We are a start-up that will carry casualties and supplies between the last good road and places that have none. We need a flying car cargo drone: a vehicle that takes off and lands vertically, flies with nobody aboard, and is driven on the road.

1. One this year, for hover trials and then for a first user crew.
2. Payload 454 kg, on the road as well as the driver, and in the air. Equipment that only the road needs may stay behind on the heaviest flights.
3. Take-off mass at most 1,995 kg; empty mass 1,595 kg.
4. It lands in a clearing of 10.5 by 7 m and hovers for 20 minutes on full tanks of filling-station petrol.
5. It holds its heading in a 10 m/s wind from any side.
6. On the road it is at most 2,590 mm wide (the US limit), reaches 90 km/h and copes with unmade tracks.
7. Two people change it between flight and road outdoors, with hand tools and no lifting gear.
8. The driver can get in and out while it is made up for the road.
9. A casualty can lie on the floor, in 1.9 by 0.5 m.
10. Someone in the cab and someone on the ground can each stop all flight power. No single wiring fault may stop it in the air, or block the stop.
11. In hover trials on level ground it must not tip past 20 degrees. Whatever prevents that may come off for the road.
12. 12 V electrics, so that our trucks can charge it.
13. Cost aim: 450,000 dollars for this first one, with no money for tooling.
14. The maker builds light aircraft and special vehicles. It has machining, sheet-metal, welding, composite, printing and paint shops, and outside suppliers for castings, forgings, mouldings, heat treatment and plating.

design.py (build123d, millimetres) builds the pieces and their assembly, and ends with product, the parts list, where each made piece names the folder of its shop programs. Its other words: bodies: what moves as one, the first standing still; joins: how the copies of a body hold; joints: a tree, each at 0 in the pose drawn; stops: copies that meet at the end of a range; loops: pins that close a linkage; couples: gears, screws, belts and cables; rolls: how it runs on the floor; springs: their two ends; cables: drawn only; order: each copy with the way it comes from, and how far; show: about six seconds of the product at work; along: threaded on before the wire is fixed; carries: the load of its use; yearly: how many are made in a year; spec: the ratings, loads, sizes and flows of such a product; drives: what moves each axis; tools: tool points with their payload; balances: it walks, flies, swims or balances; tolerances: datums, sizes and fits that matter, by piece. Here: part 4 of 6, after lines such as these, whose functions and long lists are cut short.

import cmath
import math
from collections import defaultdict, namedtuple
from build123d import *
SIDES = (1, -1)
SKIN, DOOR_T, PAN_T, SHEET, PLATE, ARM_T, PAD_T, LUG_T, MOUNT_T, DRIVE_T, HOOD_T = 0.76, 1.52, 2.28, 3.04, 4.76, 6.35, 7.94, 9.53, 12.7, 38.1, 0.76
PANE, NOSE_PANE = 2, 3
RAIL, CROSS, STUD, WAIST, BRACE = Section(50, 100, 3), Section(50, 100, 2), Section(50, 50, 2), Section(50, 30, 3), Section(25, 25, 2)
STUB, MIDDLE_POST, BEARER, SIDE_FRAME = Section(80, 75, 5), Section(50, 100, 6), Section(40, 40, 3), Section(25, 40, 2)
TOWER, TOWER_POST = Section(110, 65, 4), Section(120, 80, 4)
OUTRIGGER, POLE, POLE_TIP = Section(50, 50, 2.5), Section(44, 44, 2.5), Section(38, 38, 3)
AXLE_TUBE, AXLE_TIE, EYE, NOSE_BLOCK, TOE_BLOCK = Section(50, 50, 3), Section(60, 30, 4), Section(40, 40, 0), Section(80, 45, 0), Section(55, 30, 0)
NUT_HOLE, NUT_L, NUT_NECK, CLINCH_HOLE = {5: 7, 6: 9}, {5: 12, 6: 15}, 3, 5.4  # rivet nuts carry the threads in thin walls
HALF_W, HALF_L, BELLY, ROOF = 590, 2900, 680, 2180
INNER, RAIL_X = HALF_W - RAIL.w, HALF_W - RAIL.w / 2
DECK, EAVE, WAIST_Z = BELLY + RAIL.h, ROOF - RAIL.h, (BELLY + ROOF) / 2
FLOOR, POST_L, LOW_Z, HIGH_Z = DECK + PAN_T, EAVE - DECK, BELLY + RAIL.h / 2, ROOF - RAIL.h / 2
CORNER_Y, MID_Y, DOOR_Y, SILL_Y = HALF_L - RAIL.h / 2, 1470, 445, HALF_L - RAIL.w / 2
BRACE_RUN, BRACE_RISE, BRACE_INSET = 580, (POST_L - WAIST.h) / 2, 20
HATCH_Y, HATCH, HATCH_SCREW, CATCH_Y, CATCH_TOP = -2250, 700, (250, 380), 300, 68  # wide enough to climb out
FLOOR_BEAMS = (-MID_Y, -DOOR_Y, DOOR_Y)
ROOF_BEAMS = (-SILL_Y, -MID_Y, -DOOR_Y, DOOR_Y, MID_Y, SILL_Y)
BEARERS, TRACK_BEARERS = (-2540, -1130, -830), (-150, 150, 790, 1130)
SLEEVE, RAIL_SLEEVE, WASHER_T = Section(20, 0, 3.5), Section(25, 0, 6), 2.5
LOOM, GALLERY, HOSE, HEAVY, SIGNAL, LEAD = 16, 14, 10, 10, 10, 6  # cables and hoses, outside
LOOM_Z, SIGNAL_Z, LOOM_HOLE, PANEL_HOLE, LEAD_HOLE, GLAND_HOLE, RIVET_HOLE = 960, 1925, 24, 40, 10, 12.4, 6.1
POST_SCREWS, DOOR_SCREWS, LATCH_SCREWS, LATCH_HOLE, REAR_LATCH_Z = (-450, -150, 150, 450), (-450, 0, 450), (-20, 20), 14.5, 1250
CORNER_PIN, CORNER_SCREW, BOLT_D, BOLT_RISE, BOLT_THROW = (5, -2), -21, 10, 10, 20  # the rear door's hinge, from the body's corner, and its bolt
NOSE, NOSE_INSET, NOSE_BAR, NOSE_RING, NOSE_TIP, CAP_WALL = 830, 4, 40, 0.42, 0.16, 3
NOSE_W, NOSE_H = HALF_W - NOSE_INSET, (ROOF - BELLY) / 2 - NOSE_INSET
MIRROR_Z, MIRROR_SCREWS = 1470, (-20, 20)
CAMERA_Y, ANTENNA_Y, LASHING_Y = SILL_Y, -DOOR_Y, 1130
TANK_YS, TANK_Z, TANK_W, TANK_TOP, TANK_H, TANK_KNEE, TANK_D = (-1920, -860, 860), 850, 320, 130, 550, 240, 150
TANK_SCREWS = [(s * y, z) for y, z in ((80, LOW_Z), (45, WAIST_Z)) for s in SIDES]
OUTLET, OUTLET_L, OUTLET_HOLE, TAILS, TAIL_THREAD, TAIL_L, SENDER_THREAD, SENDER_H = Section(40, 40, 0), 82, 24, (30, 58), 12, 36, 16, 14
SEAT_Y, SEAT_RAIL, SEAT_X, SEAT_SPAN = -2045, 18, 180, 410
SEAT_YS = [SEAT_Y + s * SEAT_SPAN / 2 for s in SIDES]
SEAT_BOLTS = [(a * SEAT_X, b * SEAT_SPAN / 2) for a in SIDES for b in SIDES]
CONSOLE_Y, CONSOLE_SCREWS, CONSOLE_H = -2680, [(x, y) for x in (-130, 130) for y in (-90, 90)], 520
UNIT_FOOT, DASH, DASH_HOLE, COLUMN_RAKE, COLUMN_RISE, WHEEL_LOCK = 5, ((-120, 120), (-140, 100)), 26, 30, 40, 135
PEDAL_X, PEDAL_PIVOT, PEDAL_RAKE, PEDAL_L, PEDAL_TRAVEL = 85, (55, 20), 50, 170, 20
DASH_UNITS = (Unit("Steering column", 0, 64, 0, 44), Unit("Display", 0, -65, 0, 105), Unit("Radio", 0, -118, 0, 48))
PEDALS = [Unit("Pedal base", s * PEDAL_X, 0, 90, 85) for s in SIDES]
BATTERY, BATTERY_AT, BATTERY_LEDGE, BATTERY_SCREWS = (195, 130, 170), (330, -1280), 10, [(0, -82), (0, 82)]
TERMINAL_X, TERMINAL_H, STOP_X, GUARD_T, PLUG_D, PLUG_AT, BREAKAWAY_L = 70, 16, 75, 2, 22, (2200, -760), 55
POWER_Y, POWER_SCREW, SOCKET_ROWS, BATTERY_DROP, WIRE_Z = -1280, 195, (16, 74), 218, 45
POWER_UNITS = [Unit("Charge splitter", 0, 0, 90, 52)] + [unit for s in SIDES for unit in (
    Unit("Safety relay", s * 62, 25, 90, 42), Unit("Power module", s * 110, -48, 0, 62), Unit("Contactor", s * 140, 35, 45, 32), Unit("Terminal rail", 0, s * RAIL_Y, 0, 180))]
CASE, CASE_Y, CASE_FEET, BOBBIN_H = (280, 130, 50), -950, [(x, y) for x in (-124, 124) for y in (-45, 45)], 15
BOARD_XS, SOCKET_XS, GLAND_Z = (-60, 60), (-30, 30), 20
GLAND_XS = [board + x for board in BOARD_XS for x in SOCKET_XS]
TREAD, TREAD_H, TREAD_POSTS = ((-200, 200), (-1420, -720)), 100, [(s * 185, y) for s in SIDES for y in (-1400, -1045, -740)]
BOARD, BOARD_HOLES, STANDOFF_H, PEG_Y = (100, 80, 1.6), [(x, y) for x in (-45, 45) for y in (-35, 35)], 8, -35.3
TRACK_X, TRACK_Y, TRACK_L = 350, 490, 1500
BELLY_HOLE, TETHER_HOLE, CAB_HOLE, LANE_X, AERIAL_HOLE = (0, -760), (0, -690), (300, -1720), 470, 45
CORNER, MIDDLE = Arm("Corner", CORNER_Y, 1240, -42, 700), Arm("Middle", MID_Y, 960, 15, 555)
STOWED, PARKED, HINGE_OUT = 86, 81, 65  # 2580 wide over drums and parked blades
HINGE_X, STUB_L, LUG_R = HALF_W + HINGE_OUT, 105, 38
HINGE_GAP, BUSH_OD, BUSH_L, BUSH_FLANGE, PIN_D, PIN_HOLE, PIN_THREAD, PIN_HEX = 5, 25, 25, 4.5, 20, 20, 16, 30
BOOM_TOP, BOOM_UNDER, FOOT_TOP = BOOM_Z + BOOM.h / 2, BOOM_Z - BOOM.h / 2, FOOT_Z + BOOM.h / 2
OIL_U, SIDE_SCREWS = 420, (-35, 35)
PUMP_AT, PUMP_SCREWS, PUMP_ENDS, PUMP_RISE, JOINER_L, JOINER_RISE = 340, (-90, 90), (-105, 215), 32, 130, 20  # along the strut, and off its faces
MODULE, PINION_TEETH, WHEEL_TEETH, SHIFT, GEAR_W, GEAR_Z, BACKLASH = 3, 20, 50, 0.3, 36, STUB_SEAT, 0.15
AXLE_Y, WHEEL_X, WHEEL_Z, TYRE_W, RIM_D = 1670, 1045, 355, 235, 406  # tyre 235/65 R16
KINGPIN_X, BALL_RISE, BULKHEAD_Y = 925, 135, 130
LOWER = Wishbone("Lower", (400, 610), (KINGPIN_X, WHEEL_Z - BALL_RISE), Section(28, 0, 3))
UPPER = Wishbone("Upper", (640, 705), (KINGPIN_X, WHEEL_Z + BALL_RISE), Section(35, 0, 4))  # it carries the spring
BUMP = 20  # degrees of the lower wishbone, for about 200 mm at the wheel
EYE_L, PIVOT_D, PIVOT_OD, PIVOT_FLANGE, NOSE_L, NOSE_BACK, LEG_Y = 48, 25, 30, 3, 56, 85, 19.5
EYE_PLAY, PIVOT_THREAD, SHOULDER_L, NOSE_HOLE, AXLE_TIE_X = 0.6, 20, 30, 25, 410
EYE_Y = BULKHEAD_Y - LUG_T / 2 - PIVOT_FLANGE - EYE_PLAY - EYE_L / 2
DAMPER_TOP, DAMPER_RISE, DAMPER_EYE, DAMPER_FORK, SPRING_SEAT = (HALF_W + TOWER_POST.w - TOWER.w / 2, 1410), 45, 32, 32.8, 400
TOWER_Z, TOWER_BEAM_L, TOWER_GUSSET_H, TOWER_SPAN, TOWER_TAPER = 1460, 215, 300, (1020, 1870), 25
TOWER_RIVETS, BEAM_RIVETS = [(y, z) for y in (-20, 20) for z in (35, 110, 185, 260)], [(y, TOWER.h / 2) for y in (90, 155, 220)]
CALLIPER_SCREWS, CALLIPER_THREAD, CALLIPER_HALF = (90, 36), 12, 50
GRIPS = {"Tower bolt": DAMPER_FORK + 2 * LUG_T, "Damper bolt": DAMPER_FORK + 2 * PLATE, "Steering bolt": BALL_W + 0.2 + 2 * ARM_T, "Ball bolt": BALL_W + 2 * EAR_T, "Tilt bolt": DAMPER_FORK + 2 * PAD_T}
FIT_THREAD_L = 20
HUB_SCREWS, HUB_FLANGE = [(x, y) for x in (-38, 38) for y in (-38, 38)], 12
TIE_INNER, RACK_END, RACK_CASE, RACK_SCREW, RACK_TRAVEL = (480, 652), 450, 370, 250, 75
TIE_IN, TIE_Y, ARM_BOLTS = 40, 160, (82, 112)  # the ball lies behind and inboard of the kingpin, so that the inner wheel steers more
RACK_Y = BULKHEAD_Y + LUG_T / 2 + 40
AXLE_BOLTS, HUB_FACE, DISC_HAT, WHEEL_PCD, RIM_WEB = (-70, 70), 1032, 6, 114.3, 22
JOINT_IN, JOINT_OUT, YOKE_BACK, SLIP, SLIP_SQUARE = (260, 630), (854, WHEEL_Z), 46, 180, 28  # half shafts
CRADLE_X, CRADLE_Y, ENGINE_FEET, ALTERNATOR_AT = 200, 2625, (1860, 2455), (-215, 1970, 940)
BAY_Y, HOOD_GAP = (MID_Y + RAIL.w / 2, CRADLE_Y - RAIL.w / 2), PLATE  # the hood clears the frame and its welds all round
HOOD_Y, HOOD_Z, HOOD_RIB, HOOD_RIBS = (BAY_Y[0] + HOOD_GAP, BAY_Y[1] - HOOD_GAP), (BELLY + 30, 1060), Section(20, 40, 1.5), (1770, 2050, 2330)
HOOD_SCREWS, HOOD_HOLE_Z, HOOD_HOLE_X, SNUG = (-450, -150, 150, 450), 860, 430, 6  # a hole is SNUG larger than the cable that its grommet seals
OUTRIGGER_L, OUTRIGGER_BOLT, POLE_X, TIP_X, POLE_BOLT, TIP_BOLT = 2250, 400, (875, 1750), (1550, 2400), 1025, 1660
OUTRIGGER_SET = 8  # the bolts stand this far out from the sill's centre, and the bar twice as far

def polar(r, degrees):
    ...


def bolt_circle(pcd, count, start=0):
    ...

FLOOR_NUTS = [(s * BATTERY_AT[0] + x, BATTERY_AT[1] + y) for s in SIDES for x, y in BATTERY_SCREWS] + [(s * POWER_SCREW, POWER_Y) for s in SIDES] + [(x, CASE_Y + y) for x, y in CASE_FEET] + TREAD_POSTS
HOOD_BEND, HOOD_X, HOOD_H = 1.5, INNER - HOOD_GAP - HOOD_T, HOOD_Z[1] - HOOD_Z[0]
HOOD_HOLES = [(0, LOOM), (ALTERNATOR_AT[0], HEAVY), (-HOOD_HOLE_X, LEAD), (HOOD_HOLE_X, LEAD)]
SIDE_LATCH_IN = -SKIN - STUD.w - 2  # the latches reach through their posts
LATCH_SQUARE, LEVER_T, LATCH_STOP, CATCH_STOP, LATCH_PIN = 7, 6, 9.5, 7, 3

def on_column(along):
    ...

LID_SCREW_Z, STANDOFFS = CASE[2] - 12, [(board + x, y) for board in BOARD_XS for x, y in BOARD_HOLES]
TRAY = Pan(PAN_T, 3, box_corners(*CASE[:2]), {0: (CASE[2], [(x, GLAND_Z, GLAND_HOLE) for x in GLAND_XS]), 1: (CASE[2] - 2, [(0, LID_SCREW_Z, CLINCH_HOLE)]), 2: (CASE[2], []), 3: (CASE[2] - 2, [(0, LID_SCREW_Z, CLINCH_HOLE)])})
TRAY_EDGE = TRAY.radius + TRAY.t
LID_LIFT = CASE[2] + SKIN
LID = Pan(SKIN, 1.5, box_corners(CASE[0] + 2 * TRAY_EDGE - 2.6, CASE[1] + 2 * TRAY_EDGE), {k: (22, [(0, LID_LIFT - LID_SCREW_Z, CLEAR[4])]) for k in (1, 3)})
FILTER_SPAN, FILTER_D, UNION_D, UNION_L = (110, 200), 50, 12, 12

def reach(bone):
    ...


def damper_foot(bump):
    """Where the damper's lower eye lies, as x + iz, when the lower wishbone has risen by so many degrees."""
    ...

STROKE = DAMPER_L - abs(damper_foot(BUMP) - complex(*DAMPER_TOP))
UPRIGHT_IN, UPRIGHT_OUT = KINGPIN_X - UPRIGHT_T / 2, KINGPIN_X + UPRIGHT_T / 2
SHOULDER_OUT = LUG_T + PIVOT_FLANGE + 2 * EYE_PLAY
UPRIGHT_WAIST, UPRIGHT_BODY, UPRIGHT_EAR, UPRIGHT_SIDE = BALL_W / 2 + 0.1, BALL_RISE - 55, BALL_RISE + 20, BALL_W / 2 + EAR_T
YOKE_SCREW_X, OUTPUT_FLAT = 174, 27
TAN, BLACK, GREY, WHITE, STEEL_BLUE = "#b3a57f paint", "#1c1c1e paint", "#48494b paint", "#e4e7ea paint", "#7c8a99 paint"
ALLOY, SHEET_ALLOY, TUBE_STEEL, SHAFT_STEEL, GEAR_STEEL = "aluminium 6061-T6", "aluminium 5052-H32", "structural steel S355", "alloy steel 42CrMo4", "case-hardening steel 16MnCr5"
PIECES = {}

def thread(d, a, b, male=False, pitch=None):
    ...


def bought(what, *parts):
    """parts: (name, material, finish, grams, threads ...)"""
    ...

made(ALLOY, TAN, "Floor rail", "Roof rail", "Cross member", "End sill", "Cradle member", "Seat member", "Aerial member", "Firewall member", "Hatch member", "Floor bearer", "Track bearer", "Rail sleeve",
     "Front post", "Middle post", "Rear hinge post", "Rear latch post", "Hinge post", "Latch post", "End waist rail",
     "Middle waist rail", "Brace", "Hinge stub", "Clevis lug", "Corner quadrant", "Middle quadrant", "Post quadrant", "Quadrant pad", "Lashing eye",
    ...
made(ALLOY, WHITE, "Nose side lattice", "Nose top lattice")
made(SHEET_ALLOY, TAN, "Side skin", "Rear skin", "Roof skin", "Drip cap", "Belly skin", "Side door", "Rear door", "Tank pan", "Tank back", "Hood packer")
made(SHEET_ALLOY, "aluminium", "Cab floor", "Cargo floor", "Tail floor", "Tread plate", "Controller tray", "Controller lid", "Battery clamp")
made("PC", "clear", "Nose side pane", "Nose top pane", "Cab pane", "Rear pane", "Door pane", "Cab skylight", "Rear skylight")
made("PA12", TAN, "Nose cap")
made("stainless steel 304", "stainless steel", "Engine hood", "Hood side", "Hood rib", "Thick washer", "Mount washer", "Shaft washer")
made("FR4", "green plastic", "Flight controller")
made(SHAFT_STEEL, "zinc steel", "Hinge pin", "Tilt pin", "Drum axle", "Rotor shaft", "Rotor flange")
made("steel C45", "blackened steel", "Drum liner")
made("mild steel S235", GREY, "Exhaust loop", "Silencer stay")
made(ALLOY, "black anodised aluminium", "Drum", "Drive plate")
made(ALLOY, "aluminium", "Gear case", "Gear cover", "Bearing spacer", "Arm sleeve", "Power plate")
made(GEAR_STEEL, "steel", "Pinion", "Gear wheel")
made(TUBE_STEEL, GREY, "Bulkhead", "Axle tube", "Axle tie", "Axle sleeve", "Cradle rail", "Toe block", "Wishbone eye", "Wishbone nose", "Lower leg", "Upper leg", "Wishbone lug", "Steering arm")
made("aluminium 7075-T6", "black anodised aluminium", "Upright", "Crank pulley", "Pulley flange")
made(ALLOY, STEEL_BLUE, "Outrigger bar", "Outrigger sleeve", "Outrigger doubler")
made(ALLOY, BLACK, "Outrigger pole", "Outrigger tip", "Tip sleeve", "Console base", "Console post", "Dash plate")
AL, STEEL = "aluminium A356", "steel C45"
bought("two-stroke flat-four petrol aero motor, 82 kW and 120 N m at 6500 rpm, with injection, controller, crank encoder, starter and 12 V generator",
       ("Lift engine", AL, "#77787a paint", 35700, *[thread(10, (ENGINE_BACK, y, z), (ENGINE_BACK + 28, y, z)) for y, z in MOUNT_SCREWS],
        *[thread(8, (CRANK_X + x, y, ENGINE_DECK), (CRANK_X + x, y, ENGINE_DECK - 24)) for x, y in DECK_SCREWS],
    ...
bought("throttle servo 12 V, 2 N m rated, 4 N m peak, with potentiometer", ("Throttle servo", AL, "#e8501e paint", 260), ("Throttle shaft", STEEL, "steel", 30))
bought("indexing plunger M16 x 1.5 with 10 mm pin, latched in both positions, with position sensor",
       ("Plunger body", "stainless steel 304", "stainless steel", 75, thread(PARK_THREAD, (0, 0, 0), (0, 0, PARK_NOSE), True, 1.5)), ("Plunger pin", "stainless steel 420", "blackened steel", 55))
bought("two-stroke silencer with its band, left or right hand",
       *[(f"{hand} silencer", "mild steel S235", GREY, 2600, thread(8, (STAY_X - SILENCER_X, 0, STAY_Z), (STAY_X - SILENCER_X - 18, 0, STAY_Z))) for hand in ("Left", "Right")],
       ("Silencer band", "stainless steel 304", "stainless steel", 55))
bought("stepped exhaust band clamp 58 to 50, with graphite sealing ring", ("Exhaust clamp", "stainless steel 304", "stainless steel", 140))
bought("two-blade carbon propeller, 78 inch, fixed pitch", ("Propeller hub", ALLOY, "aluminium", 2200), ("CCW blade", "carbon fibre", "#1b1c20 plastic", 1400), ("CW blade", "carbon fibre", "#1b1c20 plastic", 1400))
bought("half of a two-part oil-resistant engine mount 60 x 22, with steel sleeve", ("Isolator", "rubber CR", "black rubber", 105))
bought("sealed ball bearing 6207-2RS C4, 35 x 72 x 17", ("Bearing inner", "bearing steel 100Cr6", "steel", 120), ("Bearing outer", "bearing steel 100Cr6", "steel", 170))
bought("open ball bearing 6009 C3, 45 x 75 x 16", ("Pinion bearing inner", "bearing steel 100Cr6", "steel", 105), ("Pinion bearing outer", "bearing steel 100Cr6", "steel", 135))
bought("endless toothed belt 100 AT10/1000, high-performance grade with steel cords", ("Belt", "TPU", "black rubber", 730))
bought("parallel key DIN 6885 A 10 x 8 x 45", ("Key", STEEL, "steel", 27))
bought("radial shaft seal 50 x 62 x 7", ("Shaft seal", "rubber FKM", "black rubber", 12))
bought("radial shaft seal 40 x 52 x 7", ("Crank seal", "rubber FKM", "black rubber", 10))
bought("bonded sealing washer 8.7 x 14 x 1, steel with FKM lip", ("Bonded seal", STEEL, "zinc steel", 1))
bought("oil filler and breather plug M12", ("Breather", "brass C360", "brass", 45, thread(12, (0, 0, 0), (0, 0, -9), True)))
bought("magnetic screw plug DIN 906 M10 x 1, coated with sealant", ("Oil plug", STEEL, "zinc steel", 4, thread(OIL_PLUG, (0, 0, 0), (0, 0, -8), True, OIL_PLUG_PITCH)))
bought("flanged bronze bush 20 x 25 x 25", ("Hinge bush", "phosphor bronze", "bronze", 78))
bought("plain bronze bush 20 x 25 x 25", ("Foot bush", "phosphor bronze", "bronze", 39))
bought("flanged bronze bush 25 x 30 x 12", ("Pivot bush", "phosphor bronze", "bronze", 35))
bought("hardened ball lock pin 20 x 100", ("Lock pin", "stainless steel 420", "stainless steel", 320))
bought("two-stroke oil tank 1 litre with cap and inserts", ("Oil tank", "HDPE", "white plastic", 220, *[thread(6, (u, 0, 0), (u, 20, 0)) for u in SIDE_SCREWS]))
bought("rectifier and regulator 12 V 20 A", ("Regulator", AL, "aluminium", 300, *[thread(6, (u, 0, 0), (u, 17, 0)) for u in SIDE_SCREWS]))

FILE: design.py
bought("in-line fuel pump 12 V 5 A, 3 bar, with its rail and filter", ("Fuel pump", ALLOY, "black anodised aluminium", 560, *[thread(6, (x, 0, 0), (x, 0, 17)) for x in PUMP_SCREWS],
       thread(UNION_D, (FILTER_SPAN[0], 0, PUMP_RISE), (FILTER_SPAN[0] + UNION_L, 0, PUMP_RISE), True, 1.5)),
       ("Fuel filter", ALLOY, "aluminium", 110, thread(UNION_D, (0, 0, FILTER_SPAN[0]), (0, 0, FILTER_SPAN[0] + UNION_L + 4), pitch=1.5)))
bought("keyed bayonet plug and socket, 2 x 150 A and 12 signal poles", ("Loom joiner", ALLOY, "#4a4f3c paint", 210, *[thread(6, (x, 0, 0), (x, 0, 17)) for x in SIDE_SCREWS]))
bought("cable tie 8 x 370, weatherproof", ("Boom tie", "PA6", "black plastic", 3))
bought("cable tie 8 x 300, weatherproof", ("Strut tie", "PA6", "black plastic", 3))
bought("roller screw servo actuator 12 V, 76 stroke, 3.5 kN rated, 5 kN peak, 40 mm/s, with driver, absolute encoder, holding brake, CAN plug and spherical eyes",
       ("Tilt actuator", ALLOY, "#b4bcc4 paint", 3700), ("Tilt rod", "stainless steel 420", "chrome", 700), ("Tilt ball", "stainless steel 420", "steel", 55))
bought("continuous friction hinge 1000 long, with stop at 100 degrees", ("Hinge leaf", ALLOY, TAN, 400), ("Hinge flap", ALLOY, TAN, 400))
bought("quarter-turn latch with through spindle, end stops and sprung detents",
       ("Port latch base", ALLOY, GREY, 20), ("Starboard latch base", ALLOY, GREY, 20),
       ("Side latch handle", ALLOY, GREY, 40, thread(6, (0, 0, SIDE_LATCH_IN - LEVER_T + 0.5), (0, 0, SIDE_LATCH_IN - LEVER_T - 9), True)))
bought("continuous friction corner hinge 1000 long, with weld-on flap and stop at 100 degrees", ("Corner leaf", ALLOY, TAN, 320), ("Corner flap", ALLOY, TAN, 490))
bought("barrel bolt 10, with 20 of throw and sprung detents", ("Bolt barrel", ALLOY, GREY, 50), ("Door bolt", "stainless steel 304", "#b3261e paint", 95))
bought("self-adhesive sponge strip 20 x 4", ("Door seal", "foam", "black rubber", 50))
bought("bow handle, 152 between its screws", ("Door pull", "PA6-GF30", "black plastic", 45))
bought("lever handle with 7 mm square", ("Inside handle", ALLOY, "#b3261e paint", 30))
bought("roof escape hatch 700 x 700 with friction hinge, stop at 100 degrees and quarter-turn catch with detents and a grip on each side",
       ("Hatch frame", ALLOY, BLACK, 1550), ("Hatch lid", "PC", "#252c38 plastic", 2000), ("Hatch catch", "PA6-GF30", "black plastic", 40))
bought("wing mirror on a stalk", ("Mirror", "PA6", "#9a9c9e plastic", 350))
bought("video camera 12 V on a mast", ("Camera", "PA6", "black plastic", 250))
bought("satellite navigation receiver with antenna and three-axis compass, 12 V, two CAN ports", ("Antenna", "ASA", "white plastic", 60))
bought("fuel filler cap M36 x 1.5, with FKM seal and a roll-over vent valve whose float shuts against fuel", ("Filler cap", ALLOY, "aluminium", 110, thread(36, (0, 0, 0), (0, 0, -12), True)))
bought("capacitive fuel level sender 12 V, 550 probe, M16 x 1.5 with FKM seal", ("Level sender", ALLOY, "aluminium", 80, thread(SENDER_THREAD, (0, 0, 0), (0, 0, -14), True, 1.5)))
for name, what, grams in (("Fuel cock", "miniature ball cock with 8 hose tail", 45), ("Check valve", "anti-siphon non-return valve with 8 hose tail", 40), ("Port plug", "hexagon screw plug", 22)):
    bought(f"{what}, M12 x 1.5 with FKM seal", (name, "stainless steel 316", "stainless steel", grams, thread(TAIL_THREAD, (0, 0, 0), (0, 0, -10), True, 1.5)))
bought("bucket seat with harness and rails", ("Seat", "PP", "#4c5560 plastic", 11000, *[thread(12, (x, y, 0), (x, y, SEAT_RAIL)) for x, y in SEAT_BOLTS]))
bought("steer-by-wire input unit 12 V with 290 wheel, two angle sensors, friction brake, end stops and CAN ports", ("Steering column", ALLOY, BLACK, 1200), ("Steering wheel", "PA6-GF30", "black plastic", 850))
bought("electronic floor pedal with two return springs, end stops and two Hall sensors on CAN", ("Pedal base", "PA6-GF30", "black plastic", 170), ("Pedal", "PA6-GF30", "black plastic", 130))
bought("sealed 7 inch CAN display 12 V", ("Display", "ASA", "black plastic", 750))
bought("command and telemetry radio modem 12 V with whip and CAN port", ("Radio", "ASA", "black plastic", 170))
bought("emergency stop button, 22 mm, latching, with two break contacts, their end-of-line resistors and a guard collar",
       ("Stop button", "PA6", "red plastic", 60, thread(22, (0, 0, 0), (0, 0, -15), True)), ("Stop guard", "PA6", "yellow plastic", 30))
bought("two-pole key switch, 22 mm: off, road, flight", ("Key switch", "PA6", "black plastic", 70, thread(22, (0, 0, 0), (0, 0, -15), True)))
bought("sealed lead starter battery 12 V 35 Ah, with terminal covers", ("Battery", "PP", "#b3261e plastic", 11000))
bought("covered rail of plug-in, fuse and stud terminals to 300 A, 344 long", ("Terminal rail", "PA6-GF30 V0", "grey plastic", 950))
bought("sealed contactor 12 V 300 A", ("Contactor", "PA6-GF30 V0", "black plastic", 350))
bought("motorsport power distribution module 12 V 100 A, with fused solid-state outputs, two H-bridges, analogue inputs and CAN", ("Power module", ALLOY, "black anodised aluminium", 380))
bought("safety relay 12 V with line monitoring, two inputs", ("Safety relay", "PA6 V0", "yellow plastic", 160))
bought("battery charge splitter 12 V 100 A, two outputs", ("Charge splitter", ALLOY, "#1747b8 paint", 450))
bought("hexagon spacer M6 x 100, male and female", ("Tread post", ALLOY, "aluminium", 40, thread(6, (0, 0, 0), (0, 0, -NUT_L[6]), True), thread(6, (0, 0, TREAD_H), (0, 0, TREAD_H - 12))))
bought("rubber bobbin mount 20 x 15, M6", ("Bobbin", "rubber NR", "black rubber", 18, thread(6, (0, 0, 0), (0, 0, -NUT_L[6]), True), thread(6, (0, 0, BOBBIN_H), (0, 0, 4))))
bought("cargo tie-down track", ("Floor track", ALLOY, "aluminium", 1400))
for name, hole, wall, grams in (("Grommet", LOOM_HOLE, RAIL.wall, 3), ("Deep grommet", LOOM_HOLE, MIDDLE_POST.wall, 4), ("Floor grommet", PANEL_HOLE, PAN_T, 5), ("Sheet grommet", PANEL_HOLE, SKIN, 5),
                                ("Roof grommet", LEAD_HOLE, SKIN, 1), ("Pane grommet", LEAD_HOLE, PANE, 1)):
    bought(f"cable grommet for a {hole} hole in {wall:.1f} sheet", (name, "rubber EPDM", "black rubber", grams))
for name, d, grams in (("Loom seal", LOOM, 3), ("Charge seal", HEAVY, 2), ("Lead seal", LEAD, 1)):
    bought(f"firewall grommet that seals on a {d} cable, for a {d + SNUG} hole", (name, "silicone", "black rubber", grams))
for d, grams in ((5, 2), (6, 4)):
    bought(f"flush steel rivet nut M{d}", (f"Rivet nut M{d}", STEEL, "zinc steel", grams, thread(d, (0, 0, -NUT_NECK), (0, 0, -NUT_L[d]))))
bought("fireproof silicone sponge strip 30 x 6.5", ("Hood seal", "silicone", "black rubber", 90))
bought("four-pole in-line plug of the ground crew's shutdown cable, whose guarded switch has two break contacts with end-of-line resistors", ("Tether plug", "PA6", "black plastic", 30))
bought("keyed four-pole breakaway connector, M12 panel socket and plug, which parts at 40 N",
       ("Tether socket", "brass C360", "nickel", 20, thread(12, (0, 0, 0), (0, 0, -8), True, 1.5)), ("Breakaway plug", "PA6", "black plastic", 15))
for name, grip in GRIPS.items():
    plain = math.ceil(grip)
    bought(f"close-tolerance airframe bolt M12, {plain} plain grip, short thread, 1100 MPa", (name, SHAFT_STEEL, "zinc steel", round(35 + 0.89 * plain), thread(12, (0, 0, -plain), (0, 0, -plain - FIT_THREAD_L), True)))
bought("shoulder screw ISO 7379 25 x 30 M20", ("Shoulder screw, thread lock", SHAFT_STEEL, "zinc steel", 300, thread(PIVOT_THREAD, (0, 0, -SHOULDER_L), (0, 0, -SHOULDER_L - 27), True)))
for name, length, grams in (("Pole bolt", OUTRIGGER.h, 45), ("Tip bolt", POLE.h, 42)):
    bought(f"shoulder screw 10 x {length} M8", (name, SHAFT_STEEL, "zinc steel", grams, thread(8, (0, 0, -length), (0, 0, -length - 13), True)))
bought("weld-on high-misalignment rod end with spacers, 12 bore", ("Rod end", TUBE_STEEL, GREY, 600), ("Rod end ball", "stainless steel 420", "steel", 350))
bought("tie rod with ball joints", ("Tie rod", STEEL, BLACK, 1200), ("Tie rod ball", "stainless steel 420", "steel", 350),
       ("Tie rod stud", SHAFT_STEEL, "steel", 140, thread(14, (0, 0, RACK_END - TIE_INNER[0]), (0, 0, RACK_END - TIE_INNER[0] - 22), True)))
bought("sealed wheel hub bearing unit, 5 x 114.3", ("Hub bearing", "bearing steel 100Cr6", "steel", 2200, *[thread(10, (x, y, UPRIGHT_OUT), (x, y, UPRIGHT_OUT + HUB_FLANGE)) for x, y in HUB_SCREWS]),
       ("Hub", STEEL, "steel", 2900, *[thread(12, (x, y, HUB_FACE + DISC_HAT), (x, y, HUB_FACE + DISC_HAT + RIM_WEB + 15), True) for x, y in bolt_circle(WHEEL_PCD, 5)]))
bought("brake disc 280 x 15", ("Brake disc", "cast iron", "steel", 5600))
bought("electric brake calliper 12 V with parking lock", ("Calliper", AL, GREY, 3000, *[thread(CALLIPER_THREAD, (CALLIPER_SCREWS[0], s * CALLIPER_SCREWS[1], UPRIGHT_OUT), (CALLIPER_SCREWS[0], s * CALLIPER_SCREWS[1], UPRIGHT_OUT + 25)) for s in SIDES]))
bought("16 inch alloy wheel with tyre 235/65 R16", ("Rim", AL, BLACK, 9500), ("Tyre", "rubber NR", "#2a2a2b rubber", 13500))
bought("coil-over damper, 134 stroke, with spring 80 N/mm, 385 free, and bump and droop stops", ("Damper body", ALLOY, "aluminium", 3000), ("Damper rod", STEEL, "chrome", 1700),
       ("Coil spring", "spring steel", "#1747b8 paint", 3800))
bought("electric power steering rack 12 V, 8 kN, with twin-winding motor, two drivers and two angle sensors",
       ("Steering rack", AL, GREY, 8500, *[thread(10, (s * RACK_SCREW, BULKHEAD_Y + LUG_T / 2 - RACK_Y, 0), (s * RACK_SCREW, BULKHEAD_Y + LUG_T / 2 - RACK_Y + 22, 0)) for s in SIDES]),
       ("Rack bar", STEEL, "steel", 4000, *[thread(14, (s * RACK_END, 0, 0), (s * (RACK_END - 28), 0, 0)) for s in SIDES]))
bought("petrol car motor 75 kW with fuel pump, ducted cooling fan, 14 V 70 A alternator, automatic transaxle gearbox and speed encoder",
       ("Road engine", AL, "#77787a paint", 165000), ("Alternator", AL, "aluminium", 3500),
       ("Transaxle output", STEEL, "steel", 1700, thread(8, (0, -OUTPUT_FLAT, YOKE_SCREW_X), (0, -16, YOKE_SCREW_X))))
bought("sliding half shaft with two universal joints", ("Inner yoke", SHAFT_STEEL, BLACK, 700), ("Joint cross", GEAR_STEEL, "steel", 200), ("Shaft tube", SHAFT_STEEL, BLACK, 2300), ("Slip shaft", SHAFT_STEEL, BLACK, 3100),
       ("Outer yoke", SHAFT_STEEL, BLACK, 1100, thread(20, (0, 0, JOINT_OUT[0] - HUB_FACE + 2), (0, 0, JOINT_OUT[0] - HUB_FACE - 32), True)))
bought("swivel castor, 250 pneumatic wheel, M12 stem", ("Castor stem", STEEL, "zinc steel", 300, thread(12, (0, 0, 20), (0, 0, POLE_TIP.h + 17), True)), ("Castor fork", "mild steel S235", BLACK, 1100),
       ("Castor wheel", "mild steel S235", "#8d9094 paint", 500), ("Castor tyre", "rubber NR", "black rubber", 900))

# The rivets are structural blind rivets, drawn as solid ones, and the wheel nuts have cone seats
STANDARD = {
    "Hinge nut": "ISO7040 M16", "Hinge washer": "ISO7089 M16", "Stop pin": "ISO2338 16x90", "Case dowel": "ISO2338 6x20", "Deck dowel": "ISO2338 12x30", "Tower rivet": "RIVET 6x8.76", "Gusset rivet": "RIVET 6x7.04",
    "Strut rivet": "RIVET 6x6.04", "Doubler rivet": "RIVET 6x5.54", "Door rivet": "RIVET 4x5.04", "Hood screw, nylon patch": "ISO7380 M5x20", "Frame washer": "ISO7089 M12",
    "Battery screw, thread lock": "ISO4762 M6x30", "Panel screw, nylon patch": "ISO7380 M5x16", "Plate screw, thread lock": "ISO7380 M6x20", "Tray screw, thread lock": "ISO7380 M6x10",
    "Lid screw, thread lock": "ISO7380 M4x8", "Board screw, thread lock": "ISO4762 M3x6", "Seat bolt, thread lock": "ISO4762 M12x120", "Arm screw, thread lock": "ISO4762 M6x80",
    "Mount screw, thread lock": "ISO4762 M10x80", "Servo screw, thread lock": "ISO4762 M4x12", "Stay screw, thread lock": "ISO4762 M8x16", "Drive plate screw, thread lock": "ISO4762 M8x55",
    "Draw screw, nylon patch": "ISO4762 M8x60", "Crank screw, thread lock": "ISO4762 M10x30", "Case screw, thread lock": "ISO4762 M8x55", "Cover screw, thread lock": "ISO4762 M6x25",
    "Propeller screw, thread lock": "ISO4762 M8x110", "Calliper screw, thread lock": "ISO4762 M12x65", "Hub screw, thread lock": "ISO4762 M10x55",
    "Rack screw, thread lock": "ISO4762 M10x30", "Engine bolt": "ISO4762 M10x130", "Lock nut M10": "ISO7040 M10", "Yoke screw, thread lock": "ISO4762 M8x20", "Unit screw, thread lock": "ISO4762 M4x12", "Flange screw, thread lock": "ISO7380 M4x12",
    "Frame bolt": "ISO4762 M12x180", "Gland nut": "ISO4035 M12x1.5", "Wheel nut": "ISO4032 M12", "Lock nut M6": "ISO7040 M6", "Lock nut M8": "ISO7040 M8", "Lock nut M12": "ISO7040 M12", "Shaft nut": "ISO7040 M20"}
PIECES.update({name: {"bought": code} for name, code in {**STANDARD, "Standoff": "STANDOFF M3x8", "Clinch nut": "CLINCH M4", "Gland": "GLAND M12"}.items()})

# ================================================================ Putting it together

PLACES, BODIES = defaultdict(list), defaultdict(list, frame=[])
JOINS, GROUPS, JOINTS, LOOPS, COUPLES, STOPS, SPRINGS, DRIVES, CABLES = ([] for _ in range(9))
UP, DOWN, OUT, ALONG = (0, 0, 1), (0, 0, -1), (1, 0, 0), (0, 1, 0)


def frame(origin, z=UP, x=None):
    return Plane(origin, x_dir=x, z_dir=z).location


def flat(origin, along, out, t, up=UP):
    """A plate drawn in (along, up) that lies on a face at origin and stands out from it by t."""
    normal = Vector(along).cross(Vector(up))
    return frame(Vector(origin) + Vector(out) * t * (normal.dot(Vector(out)) < 0), normal, along)


def level(z, hand):
    """A lug that lies at height z, turned over for the other hand."""
    return Pos(0, 0, z) if hand > 0 else Pos(0, 0, z + LUG_T) * Rot(180, 0, 0)


def mitred(a, b, cut):
    """A mitred length from a to b whose ends face along cut."""
    way, cut = (Vector(b) - Vector(a)).normalized(), Vector(cut)
    return frame(a, way.cross(way * cut.dot(way) - cut), way)


class Bench:
    """Where pieces go together. It notes each copy's place, body, joins and way in, all in the product's coordinates."""

    def __init__(self, place=Location(), body="frame", steps=None):
        self.place, self.body, self.steps = place, body, [] if steps is None else steps

    def at(self, place=Location(), body=None):
        return Bench(self.place * place, body or self.body, self.steps)

    def aside(self, place=Location(), body=None):
        return Bench(self.place * place, body or self.body)

    def point(self, p):
        return [round(v, 3) for v in (self.place * Pos(Vector(p))).position]

    def way(self, v):
        return [round(c, 6) for c in ((self.place * Pos(Vector(v))).position - self.place.position).normalized()]

    def copy(self, piece, place, body=None):
        PLACES[piece].append(self.place * place)
        name = f"{piece}-{len(PLACES[piece])}"
        BODIES[body or self.body].append(name)
        return name

    def way_in(self, way, travel):
        """A direction, or a list of moves from the piece's place outward."""
        if isinstance(way, list):
            return {"path": [[round(c * Vector(move).length, 3) for c in self.way(move)] for move in way]}
        return {"from": self.way(way), "travel": travel}

    def put(self, piece, place, way=None, travel=120, body=None, **joins):
        """One piece, from its own +z unless a way is given."""
        name = self.copy(piece, place, body)
        self.steps.append({"put": [name], **(self.way_in(way, travel) if way else self.at(place).way_in(UP, travel))})
        for kind, others in joins.items():
            JOINS.extend([name, other, kind] for other in ([others] if isinstance(others, str) else others))
        return name

    def unit(self, parts, way, travel=120):
        """Pieces that go in at one step, such as the parts of a bought unit: (piece, place) or (piece, place, body)."""
        names = [self.copy(*part) for part in parts]
        self.steps.append({"put": names, **self.way_in(way, travel)})
        return names

    def screws(self, piece, points, way, body=None):
        """Screws or nuts that all come from one side."""
        code = STANDARD.get(piece, "")
        return self.unit([(piece, frame(p, way), body) for p in points], way, 15 + (float(code.split("x")[1]) if "x" in code else 30 if code else GRIPS.get(piece, 40) + FIT_THREAD_L))

    def rivet_nuts(self, d, host, points, way):
        JOINS.extend([nut, host, "crimp"] for nut in self.screws(f"Rivet nut M{d}", points, way))

    def bolts(self, bolt, nut, points, way, grip):
        self.screws(bolt, points, way)
        self.screws(nut, [Vector(p) - Vector(way) * grip for p in points], -Vector(way))

    def pivots(self, bolt, middles, way):
        """Fitted bolts through forks whose middles lie at these points."""
        way, half = Vector(way), GRIPS[bolt] / 2
        for piece, side, off in ((bolt, way, half), ("Frame washer", -way, half), ("Lock nut M12", -way, half + WASHER_T)):
            self.screws(piece, [Vector(p) + side * off for p in middles], side)

    def sleeves(self, piece, points, tube):
        """Crush sleeves that drop into a box section from its top face."""
        for point in points:
            self.put(piece, frame(point, ALONG, DOWN), UP, weld=tube)

    def mount(self, name, group, way, travel=120):
        GROUPS.append({"group": name, "steps": group.steps})
        self.steps.append({"put": ["@" + name], **self.way_in(way, travel)})

    def joint(self, name, kind, on, at, axis, **more):
        """A joint that moves the body of the same name."""
        JOINTS.append({"name": name, "type": kind, "on": on, "moves": name, "at": self.point(at), "axis": self.way(axis), **more})

    def loop(self, a, b, at, axis, **more):
        LOOPS.append({"between": [a, b], "at": self.point(at), "axis": self.way(axis), **more})


main = Bench()
Station = namedtuple("Station", "name arm sx sy hand belt phase")  # hand: the sense in which the arm folds; phase: the blades' angle from square to the body
STATIONS = [Station(f"{side} {k + 1}", arm, sx, sy, -sx * sy, (arm is CORNER) == (sx < 0), phase)
            for sx, side, phases in ((-1, "starboard", (80, 0, 80, 80)), (1, "port", (40, 64, 64, 0)))
            for k, (arm, sy, phase) in enumerate(zip((CORNER, MIDDLE, MIDDLE, CORNER), (-1, -1, 1, 1), phases))]


def to_parked(station):
    """How far the rotor turns to where its flywheel locks. The middle blades lie side by side; the corner ones are timed a tooth further, nearly lengthwise."""
    return PARKED + 360 / WHEEL_TEETH * (station.arm is CORNER) - station.phase


def wall_frame(station):
    return Pos(station.sx * HINGE_X, station.sy * station.arm.y, 0) * Rot(0, 0, 90 - 90 * station.sx)


def arm_frame(station):
    return wall_frame(station) * Rot(0, 0, station.hand * station.arm.open)


def engine_frame(station):
    return arm_frame(station) * Pos(station.arm.length, 0, 0) * Rot(0, 0, -station.hand * station.arm.open)


def engine_body(station):
    """A middle engine moves with its swivel; a corner engine tilts on it."""
    return f"{station.name} {'tilt' if station.arm is CORNER else 'engine'}"


# ---- The welded body

floor_rails = {s: main.put("Floor rail", frame((s * RAIL_X, -HALF_L, LOW_Z), (0, 0, s), ALONG), UP) for s in SIDES}
floor_beams = {y: main.put(piece, Rot(0, 0, 180 * (y < 0)) * Pos(-INNER, abs(y), LOW_Z), weld=floor_rails.values())
               for piece, ys in (("End sill", (-SILL_Y, SILL_Y)), ("Cross member", FLOOR_BEAMS), ("Seat member", SEAT_YS), ("Firewall member", (MID_Y,)), ("Cradle member", (CRADLE_Y,))) for y in ys}
for piece, ys in (("Floor bearer", BEARERS), ("Track bearer", TRACK_BEARERS)):
    floor_beams.update({y: main.put(piece, Pos(-INNER, y, DECK - BEARER.h / 2), weld=floor_rails.values()) for y in ys})
for s in SIDES:
    main.sleeves("Rail sleeve", [(s * RAIL_X, sy * AXLE_Y + y, DECK) for sy in SIDES for y in AXLE_BOLTS], floor_rails[s])
    main.sleeves("Rail sleeve", [(x * OUTRIGGER_BOLT, s * (SILL_Y + OUTRIGGER_SET), DECK) for x in SIDES], floor_beams[s * SILL_Y])
    for x, y in ((CRADLE_X, CRADLE_Y), *((SEAT_X, y) for y in SEAT_YS)):
        main.sleeves("Rail sleeve", [(s * x, y, DECK)], floor_beams[y])
posts = {}
for s in SIDES:
    for piece, y in (("Front post", -CORNER_Y), ("Middle post", -MID_Y), ("Hinge post", -DOOR_Y), ("Latch post", DOOR_Y), ("Middle post", MID_Y), ("Rear hinge post" if s > 0 else "Rear latch post", CORNER_Y)):
        posts[s, y] = main.put(piece, frame((s * RAIL_X, y, DECK), (0, 1 if y == CORNER_Y else s, 0), UP), UP, weld=floor_rails[s])
roof_rails = {s: main.put("Roof rail", frame((s * RAIL_X, -HALF_L, HIGH_Z), UP, ALONG), weld=[p for (side, _), p in posts.items() if side == s]) for s in SIDES}
roof_beams = {y: main.put("Aerial member" if y in (ANTENNA_Y, CAMERA_Y) else "Cross member", Pos(-INNER, y, HIGH_Z), weld=roof_rails.values()) for y in ROOF_BEAMS}
hatch_beams = {y: main.put("Hatch member", Pos(-INNER, y, ROOF - STUD.h / 2), weld=roof_rails.values()) for y in (HATCH_Y - HATCH_SCREW[1], HATCH_Y + HATCH_SCREW[1])}
waists, middle_waists = {}, {}

for sx in SIDES:
    for sy in SIDES:
        out = (sx, 0, 0)
        middle_waists[sx, sy] = main.put("Middle waist rail", frame((sx * RAIL_X, sy * (DOOR_Y + STUD.w / 2), WAIST_Z), (0, 0, sx * sy), (0, sy, 0)), out, weld=[posts[sx, sy * DOOR_Y], posts[sx, sy * MID_Y]])
        waists[sx, sy] = main.put("End waist rail", frame((sx * RAIL_X, sy * (MID_Y + RAIL.h / 2), WAIST_Z), (0, 0, sx * sy), (0, sy, 0)), out, weld=[posts[sx, sy * MID_Y], posts[sx, sy * CORNER_Y]])
        for rise, rail in ((1, roof_rails[sx]), (-1, floor_rails[sx]))[:2 if sy < 0 else 1]:
            for y, run in ((MID_Y + RAIL.h / 2 + BRACE_INSET, BRACE_RUN), (CORNER_Y - RAIL.h / 2 - BRACE_INSET, -BRACE_RUN)):
                foot = Vector(sx * RAIL_X, sy * y, WAIST_Z + rise * WAIST.h / 2)
                main.put("Brace", mitred(foot, foot + Vector(0, sy * run, rise * BRACE_RISE), (0, 0, rise)), out, weld=[waists[sx, sy], rail])

        main.put("Lashing eye", flat((sx * HALF_W, sy * LASHING_Y, BELLY), ALONG, (-sx, 0, 0), ARM_T, DOWN), DOWN, weld=floor_rails[sx])

        tower, along = main.aside(Pos(sx * HALF_W, sy * MID_Y, TOWER_Z)), (0, sy, 0)
        column = tower.put("Tower post", frame((sx * TOWER_POST.w / 2, 0, TOWER_SPAN[0] - TOWER_Z), (0, sx, 0), UP), out)
        beam = tower.put("Tower beam", frame((sx * (DAMPER_TOP[0] - HALF_W), sy * TOWER_POST.h / 2, TOWER.h / 2), (0, 0, sx * sy), along), out, weld=column)
        for s in SIDES:
            eye = (sx * (DAMPER_TOP[0] - HALF_W), sy * (AXLE_Y - MID_Y) + s * DAMPER_FORK / 2, DAMPER_TOP[1] - TOWER_Z)
            tower.put("Tower lug", flat(eye, OUT, (0, s, 0), LUG_T, DOWN), DOWN, weld=beam)
        tower.put("Tower web", flat((sx * (TOWER_POST.w - TOWER.w), sy * TOWER_POST.h / 2, 0), along, (-sx, 0, 0), LUG_T), (-sx, 0, 0), weld=[column, beam])
        tower.put("Tower gusset", flat((sx * TOWER_POST.w, 0, 0), along, out, PLATE), out, weld=[column, beam])
        tower.screws("Tower rivet", [(sx * (TOWER_POST.w + PLATE), sy * y, z) for y, z in TOWER_RIVETS + BEAM_RIVETS], out)
        main.mount(f"tower {sx} {sy}", tower, out, 150)
        JOINS.append([column, posts[sx, sy * MID_Y], "weld"])

# Each fork is welded round a spacer as thick as its gap, on a bar through all four holes, and is then reamed in line where it stands.
quadrants = {}
for station in STATIONS:
    wall, upright = main.at(wall_frame(station)), posts[station.sx, station.sy * station.arm.y]
    wall.put("Hinge stub", Pos(-HINGE_OUT, 0, BELLY + STUB.h / 2), OUT, weld=floor_rails[station.sx])
    wall.put("Hinge stub", Pos(-HINGE_OUT, 0, ROOF - STUB.h / 2), OUT, weld=roof_rails[station.sx])
    wall.put("Clevis lug", level(FOOT_TOP + HINGE_GAP, 1), OUT, weld=upright)
    z, corner = BOOM_UNDER - HINGE_GAP - LUG_T, station.arm is CORNER
    if corner:
        upright = wall.put("Quadrant pad", flat((-HINGE_OUT, 0, z + LUG_T / 2), ALONG, OUT, PAD_T), OUT, weld=upright)
    quadrants[station] = wall.put("Post quadrant" if corner else "Middle quadrant", level(z, station.hand), OUT, weld=upright)

apex, nose_faces = Vector(0, -HALF_L - NOSE, WAIST_Z), []
for kind, offset, edge in (("side", (NOSE_W, 0, 0), posts[1, -CORNER_Y]), ("top", (0, 0, NOSE_H), roof_beams[-SILL_Y]), ("side", (-NOSE_W, 0, 0), posts[-1, -CORNER_Y]), ("top", (0, 0, -NOSE_H), floor_beams[-SILL_Y])):
    base = Vector(0, -HALF_L, WAIST_Z) + Vector(offset)
    normal = Vector(offset).normalized() * NOSE + Vector(0, -Vector(offset).length, 0)
    place = frame(base, normal, (apex - base).cross(normal))
    neighbours = [name for _, _, name in nose_faces[-1:] + nose_faces[:len(nose_faces) == 3]]
    nose_faces.append((kind, place, main.put(f"Nose {kind} lattice", place, weld=[edge, *neighbours])))

# ---- Rivet nuts, set in the painted frame

for sx in SIDES:
    out = (sx, 0, 0)
    for y, middle, screws in ((-CORNER_Y, MIRROR_Z, MIRROR_SCREWS), (-DOOR_Y, WAIST_Z, POST_SCREWS), (DOOR_Y, WAIST_Z, LATCH_SCREWS)):
        main.rivet_nuts(5, posts[sx, y], [(sx * HALF_W, y, middle + z) for z in screws], out)
    for tank, waist in zip(TANK_YS, (waists[sx, -1], middle_waists[sx, -1], middle_waists[sx, 1])):
        for rail, height in ((floor_rails[sx], LOW_Z), (waist, WAIST_Z)):
            main.rivet_nuts(6, rail, [(sx * HALF_W, tank + y, z) for y, z in TANK_SCREWS if z == height], out)
main.rivet_nuts(5, posts[1, CORNER_Y], [(HALF_W, HALF_L + CORNER_SCREW, WAIST_Z + z) for z in POST_SCREWS], OUT)
for beam, y, way in zip((MID_Y, CRADLE_Y), BAY_Y, SIDES):
    main.rivet_nuts(5, floor_beams[beam], [(x, y, LOW_Z) for x in HOOD_SCREWS], (0, way, 0))
for y in TRACK_BEARERS:
    main.rivet_nuts(6, floor_beams[y], [(s * TRACK_X, y, DECK) for s in SIDES], UP)
for y in (ANTENNA_Y, CAMERA_Y):
    main.rivet_nuts(5, roof_beams[y], [(x, y, ROOF) for x in MIRROR_SCREWS], UP)
for y, beam in hatch_beams.items():
    main.rivet_nuts(5, beam, [(s * HATCH_SCREW[0], y, ROOF) for s in SIDES], UP)

# ---- Floors, side skins and cabin equipment. Skins and panes are bonded with an elastic structural adhesive, whose 2 mm bead is left out

cab_floor = main.put("Cab floor", Pos(0, 0, DECK), glue=[beam for y, beam in floor_beams.items() if y <= -MID_Y])
cargo_floor = main.put("Cargo floor", Pos(0, 0, DECK), glue=[beam for y, beam in floor_beams.items() if abs(y) <= MID_Y])
main.put("Tail floor", Pos(0, 0, DECK), glue=[floor_beams[CRADLE_Y], floor_beams[SILL_Y]])
astern = (0, 2 * HALF_L, 0)
for sx in SIDES:
    for piece, sy in (("Cab pane", -1), ("Rear pane", 1)):
        main.put(piece, flat((sx * INNER, 0, 0), (0, sy, 0), (-sx, 0, 0), PANE), [(-sx * 100, 0, 0), astern], glue=[posts[sx, sy * MID_Y], posts[sx, sy * CORNER_Y], waists[sx, sy]])
    wall = flat((sx * HALF_W, 0, 0), ALONG, (sx, 0, 0), SKIN)
    main.put("Side skin", wall, [(sx * 1.5, 0, 0), (0, 0, ROOF - BELLY)], glue=[floor_rails[sx], roof_rails[sx], posts[sx, DOOR_Y], posts[sx, -DOOR_Y]])
    main.put("Rear skin", wall, [(sx * 20, 0, 0), (0, 0, -120), (sx * 400, 0, 0)], glue=[floor_rails[sx], waists[sx, 1]])
for (sx, y), upright in posts.items():
    if abs(y) > DOOR_Y:
        for s, z in ((1, LOOM_Z), (-1, LOOM_Z), (sx, SIGNAL_Z)):
            main.put("Deep grommet" if abs(y) == MID_Y else "Grommet", frame((sx * RAIL_X + s * RAIL.w / 2, y, z), (s, 0, 0)), travel=12, snap=upright)
deck, carried_in = main.at(Pos(0, 0, FLOOR)), [(0, 0, 30), astern]
deck.rivet_nuts(6, cab_floor, [(x, CONSOLE_Y + y, 0) for x, y in CONSOLE_SCREWS], UP)
deck.rivet_nuts(6, cargo_floor, [(x, y, 0) for x, y in FLOOR_NUTS], UP)


def screw_down(plate, unit, *moving):
    """Puts a bought unit, with its moving part if it has one, on a plate."""
    bench = plate.at(Pos(unit.x, unit.y, 0) * Rot(0, 0, unit.turn))
    parts = bench.unit([(unit.piece, Location()), *moving], UP, 100)
    bench.screws("Unit screw, thread lock", [(s * unit.span, 0, UNIT_FOOT) for s in SIDES], UP)
    return bench, parts


console = deck.aside(Pos(0, CONSOLE_Y, 0))
base = console.put("Console base", Location())
tube = console.put("Console post", frame((0, 0, PAD_T), ALONG, UP), UP, weld=base)
console.put("Dash plate", Pos(0, 0, CONSOLE_H - PAD_T), weld=tube)
for unit, name in zip(PEDALS, ("brake pedal", "drive pedal")):
    pivot = (PEDAL_PIVOT[0], 0, PEDAL_PIVOT[1])
    bench, parts = screw_down(console.at(Pos(0, 0, PAD_T)), unit, ("Pedal", Pos(pivot) * Rot(0, PEDAL_RAKE, 0), name))
    bench.joint(name, "hinge", "frame", pivot, (0, -1, 0), range=[0, PEDAL_TRAVEL], holds_by=parts)
dash, rake = console.at(Pos(0, 0, CONSOLE_H)), (0, *polar(1, COLUMN_RAKE))
bench, parts = screw_down(dash, DASH_UNITS[0], ("Steering wheel", frame(on_column(0), rake, OUT), "steering input"))
bench.joint("steering input", "hinge", "frame", on_column(60), rake, range=[-WHEEL_LOCK, WHEEL_LOCK], holds_by=parts)
for unit in DASH_UNITS[1:]:
    screw_down(dash, unit)
deck.mount("console", console, carried_in)
deck.screws("Plate screw, thread lock", [(x, CONSOLE_Y + y, PAD_T) for x, y in CONSOLE_SCREWS], UP)
deck.unit([("Stop button", Pos(STOP_X, CONSOLE_Y, CONSOLE_H + GUARD_T)), ("Stop guard", Pos(STOP_X, CONSOLE_Y, CONSOLE_H))], [(0, 0, 500), astern])
deck.put("Key switch", Pos(-STOP_X, CONSOLE_Y, CONSOLE_H), travel=30)
deck.put("Seat", Pos(0, SEAT_Y, 0), carried_in)
for piece, z in (("Frame washer", BELLY), ("Seat bolt, thread lock", BELLY - WASHER_T)):
    main.screws(piece, [(x, SEAT_Y + y, z) for x, y in SEAT_BOLTS], DOWN)
deck.put("Floor grommet", Pos(BELLY_HOLE), travel=10, snap=cargo_floor)
for s in SIDES:
    cell = deck.at(Pos(s * BATTERY_AT[0], BATTERY_AT[1], 0))
    cell.put("Battery", Location())
    cell.put("Battery clamp", Pos(0, 0, BATTERY_LEDGE), travel=200)
    cell.screws("Battery screw, thread lock", [(x, y, BATTERY_LEDGE + PLATE) for x, y in BATTERY_SCREWS], UP)
    deck.put("Floor grommet", Pos(s * CAB_HOLE[0], CAB_HOLE[1], 0), travel=10, snap=cab_floor)
    deck.put("Floor track", Pos(s * TRACK_X, TRACK_Y, 0), carried_in)
    deck.screws("Plate screw, thread lock", [(s * TRACK_X, y, 5) for y in TRACK_BEARERS], UP)
board = deck.aside(Pos(0, POWER_Y, 0))
board.put("Power plate", Location())
for unit in POWER_UNITS:
    screw_down(board.at(Pos(0, 0, PAD_T)), unit)
deck.mount("power plate", board, UP)
deck.screws("Plate screw, thread lock", [(s * POWER_SCREW, POWER_Y, PAD_T) for s in SIDES], UP)
deck.screws("Bobbin", [(x, CASE_Y + y, 0) for x, y in CASE_FEET], UP)
case = deck.aside(Pos(0, CASE_Y, BOBBIN_H))
tray = case.put("Controller tray", Location())
for x, y in STANDOFFS:
    case.put("Standoff", Pos(x, y, 0), DOWN, 15, press=tray)
for s in SIDES:
    case.put("Clinch nut", frame((s * (CASE[0] / 2 + TRAY.radius), 0, LID_SCREW_Z), (-s, 0, 0)), travel=10, press=tray)
for x in BOARD_XS:
    case.put("Flight controller", Pos(x, 0, STANDOFF_H))
case.screws("Board screw, thread lock", [(x, y, STANDOFF_H + BOARD[2]) for x, y in STANDOFFS], UP)
case.screws("Gland", [(x, -CASE[1] / 2 - TRAY_EDGE, GLAND_Z) for x in GLAND_XS], (0, -1, 0))
case.screws("Gland nut", [(x, -CASE[1] / 2 - TRAY.radius, GLAND_Z) for x in GLAND_XS], ALONG)
deck.mount("controller", case, UP, 80)
case = deck.at(Pos(0, CASE_Y, BOBBIN_H))
case.screws("Tray screw, thread lock", [(x, y, PAN_T) for x, y in CASE_FEET], UP)
case.put("Controller lid", Pos(0, 0, LID_LIFT) * Rot(180, 0, 0), UP)
for s in SIDES:
    case.screws("Lid screw, thread lock", [(s * (LID.corners[1][0] + LID.radius + SKIN), 0, LID_SCREW_Z)], (s, 0, 0))
deck.screws("Tread post", [(x, y, 0) for x, y in TREAD_POSTS], UP)
deck.put("Tread plate", Pos(0, 0, TREAD_H))
deck.screws("Tray screw, thread lock", [(x, y, TREAD_H + SHEET) for x, y in TREAD_POSTS], UP)

# ---- Engine hood and belly. The hood is welded gas-tight, and its packers and seals are bedded all round in fireproof sealant

jig = main.aside()
hood = jig.put("Engine hood", Pos(0, 0, HOOD_Z[1]) * Rot(0, 180, 0), UP)
for y in HOOD_RIBS:
    jig.put("Hood rib", Pos(-HOOD_X, y, HOOD_Z[1] - HOOD_T - HOOD_RIB.h / 2), DOWN, 400, weld=hood)
hood_sides = {s: jig.put("Hood side", flat((s * HOOD_X, 0, 0), ALONG, (s, 0, 0), HOOD_T), (s, 0, 0), weld=hood) for s in SIDES}
main.mount("engine hood", jig, DOWN, 400)
for y, way in zip(HOOD_Y, SIDES):
    main.put("Hood packer", flat((0, y, LOW_Z), OUT, (0, -way, 0), HOOD_GAP), DOWN)
    main.screws("Hood screw, nylon patch", [(x, y + way * HOOD_T, LOW_Z) for x in HOOD_SCREWS], (0, way, 0))
for s in SIDES:
    main.put("Hood seal", flat((s * INNER, 0, 0), ALONG, (-s, 0, 0), HOOD_GAP), DOWN, glue=[hood_sides[s], floor_rails[s]])
for x, d in HOOD_HOLES:
    main.put({LOOM: "Loom seal", HEAVY: "Charge seal", LEAD: "Lead seal"}[d], frame((x, HOOD_Y[0], HOOD_HOLE_Z), (0, -1, 0)), travel=10, snap=hood)
jig = main.aside()
belly = jig.put("Belly skin", Pos(0, 0, BELLY - SKIN))
jig.put("Sheet grommet", frame((*BELLY_HOLE, BELLY - SKIN), DOWN), travel=10, snap=belly)
jig.unit([(piece, frame((*TETHER_HOLE, BELLY - SKIN), DOWN)) for piece in ("Tether socket", "Breakaway plug")], DOWN)
jig.screws("Gland nut", [(*TETHER_HOLE, BELLY)], UP)
main.mount("belly", jig, DOWN)
JOINS.extend([belly, rail, "glue"] for rail in floor_rails.values())

# ---- Ground module

WHEELS, CALLIPERS = [], []


def frame_bolts(points, way=UP):
    """Down through the floor frame and a tube under it, with a washer at each end; tightened to 60 N m."""
    under = BELLY - AXLE_TUBE.h
    for piece, z in (("Frame washer", DECK), ("Frame bolt", DECK + WASHER_T)):
        main.unit([(piece, Pos(x, y, z)) for x, y in points], way, 195)
    main.screws("Frame washer", [(x, y, under) for x, y in points], DOWN)
    main.screws("Lock nut M12", [(x, y, under - WASHER_T) for x, y in points], DOWN)


def wishbone(corner, bone, body):
    """Welds a wishbone, and hangs it between the bulkheads."""
    (px, pz), (bx, bz) = bone.pivot, bone.ball
    way, front = Vector(bx - px, 0, bz - pz).normalized(), reach(bone) - NOSE_BACK - NOSE_L
    place = frame((px, 0, pz), way.cross(Vector(ALONG)), way)
    jig = corner.aside(place, body)
    nose = jig.put("Wishbone nose", Pos(front, 0, 0))
    for s in SIDES:
        leg = jig.put(f"{bone.name} leg", mitred((EYE.w / 2, s * EYE_Y, 0), (front, s * LEG_Y, 0), OUT), UP, weld=nose)
        jig.put("Wishbone eye", frame((0, s * (EYE_Y - EYE_L / 2), 0), UP, (0, s, 0)), weld=leg)
        if bone is UPPER:
            jig.put("Wishbone lug", flat((front + NOSE_L / 2, s * DAMPER_FORK / 2, DAMPER_RISE), OUT, (0, s, 0), PLATE), UP, weld=nose)
    end, _ = jig.unit([("Rod end", Pos(reach(bone), 0, 0)), ("Rod end ball", frame((reach(bone), 0, 0), ALONG), body.replace(bone.name.lower() + " wishbone", "upright"))], OUT, 50)
    JOINS.append([end, nose, "weld"])
    corner.mount(body, jig, way, 120)
    for s in SIDES:
        corner.screws("Shoulder screw, thread lock", [(px, s * (EYE_Y + EYE_L / 2 + SHOULDER_OUT), pz)], (0, s, 0), body)


def half_shaft(corner, name):
    wheel = f"{name} wheel"
    inner, outer = (Vector(x, 0, z) for x, z in (JOINT_IN, JOINT_OUT))
    way = (outer - inner).normalized()
    across = way.cross(Vector(ALONG))
    output, inner_cross, tube, slip, outer_cross = (f"{name} {part}" for part in ("drive", "inner cross", "shaft tube", "slip shaft", "outer cross"))
    parts = corner.unit([("Inner yoke", frame(inner, OUT, ALONG), output), ("Joint cross", frame(inner, way, ALONG), inner_cross), ("Shaft tube", frame(inner, -way, across), tube),
                         ("Slip shaft", frame(outer, way, across), slip), ("Joint cross", frame(outer, way, ALONG), outer_cross), ("Outer yoke", frame(outer, (-1, 0, 0), ALONG), wheel)], [(55, 0, 0), (0, 0, -400)])
    corner.screws("Yoke screw, thread lock", [(YOKE_SCREW_X, 0, JOINT_IN[1] - OUTPUT_FLAT)], DOWN, output)
    corner.joint(output, "hinge", "frame", inner, OUT)
    corner.joint(inner_cross, "hinge", output, inner, ALONG)
    corner.joint(tube, "hinge", inner_cross, inner, across)
    corner.joint(slip, "slide", tube, inner, way, range=[-5, 35])
    corner.joint(outer_cross, "hinge", slip, outer, across)
    corner.loop(outer_cross, wheel, outer, ALONG)
    return parts[-1]


def suspension(corner, name, tie, steered, stub):
    """One wheel's corner outboard of its wishbones. tie: the side of the axle on which its tie rod lies."""
    lower, upper, carrier, link, wheel, tube, stem = (f"{name} {part}" for part in ("lower wishbone", "upper wishbone", "upright", "tie rod", "wheel", "damper", "damper rod"))
    inner, outer = Vector(TIE_INNER[0], tie * RACK_Y, TIE_INNER[1]), Vector(KINGPIN_X - TIE_IN, tie * TIE_Y, WHEEL_Z)
    corner.unit([("Tie rod stud", frame(inner, OUT), steered), ("Tie rod", frame(outer, (outer - inner).cross(Vector(UP)), outer - inner), link), ("Tie rod ball", Pos(outer), carrier)], OUT, 40)

    about_hub = frame((0, 0, WHEEL_Z), OUT, ALONG)
    jig = corner.aside(body=carrier)
    bench = jig.at(about_hub)
    brake = bench.at(Rot(0, 0, 90 + 90 * tie))
    brake.put("Upright", Pos(0, 0, UPRIGHT_IN))
    for s in SIDES:
        jig.put("Steering arm", flat((KINGPIN_X, 0, WHEEL_Z + s * UPRIGHT_WAIST), OUT, (0, 0, s), ARM_T, (0, tie, 0)), (0, tie, 0))
    jig.pivots("Steering bolt", [(KINGPIN_X, tie * y, WHEEL_Z) for y in ARM_BOLTS], UP)
    _, hub = bench.unit([("Hub bearing", Location()), ("Hub", Location(), wheel)], UP, 70)
    bench.screws("Hub screw, thread lock", [(x, y, UPRIGHT_IN) for x, y in HUB_SCREWS], DOWN)
    bench.put("Brake disc", Location(), travel=70, body=wheel)
    brake.put("Calliper", Location(), OUT)
    brake.screws("Calliper screw, thread lock", [(CALLIPER_SCREWS[0], s * CALLIPER_SCREWS[1], UPRIGHT_IN) for s in SIDES], DOWN)
    corner.mount(carrier, jig, OUT, 200)
    held = corner.at(body=carrier)
    held.pivots("Ball bolt", [(KINGPIN_X, 0, WHEEL_Z + s * BALL_RISE) for s in SIDES], (0, tie, 0))
    held.pivots("Steering bolt", [outer], UP)
    spinning = corner.at(about_hub, wheel)
    if stub:
        spinning.put("Shaft washer", Pos(0, 0, HUB_FACE), travel=40)
        spinning.screws("Shaft nut", [(0, 0, HUB_FACE + PLATE)], UP)
        JOINS.append([stub, hub, "press"])  # a tight spline, drawn in by the nut

    low, top = Vector(damper_foot(0).real, 0, damper_foot(0).imag), Vector(DAMPER_TOP[0], 0, DAMPER_TOP[1])
    axis = frame(low, top - low, Vector(ALONG).cross(top - low))
    WHEELS.append((spinning, corner.at(axis).place, corner.place, name, low, top))
    CALLIPERS.append((corner.place, carrier, -tie))
    corner.joint(lower, "hinge", "frame", (LOWER.pivot[0], 0, LOWER.pivot[1]), (0, -1, 0), range=[0, BUMP])
    corner.joint(upper, "hinge", "frame", (UPPER.pivot[0], 0, UPPER.pivot[1]), (0, -1, 0))
    corner.joint(carrier, "ball", lower, (LOWER.ball[0], 0, LOWER.ball[1]), UP)
    corner.loop(carrier, upper, (UPPER.ball[0], 0, UPPER.ball[1]), UP, type="ball")
    corner.joint(link, "ball", steered, inner, outer - inner)
    corner.loop(link, carrier, outer, UP, type="ball")
    corner.joint(wheel, "hinge", carrier, (WHEEL_X, 0, WHEEL_Z), (tie, 0, 0))
    corner.joint(tube, "hinge", upper, low, ALONG)
    corner.joint(stem, "slide", tube, low, low - top, range=[0, round(STROKE, 1)])
    corner.loop(stem, "frame", top, ALONG)
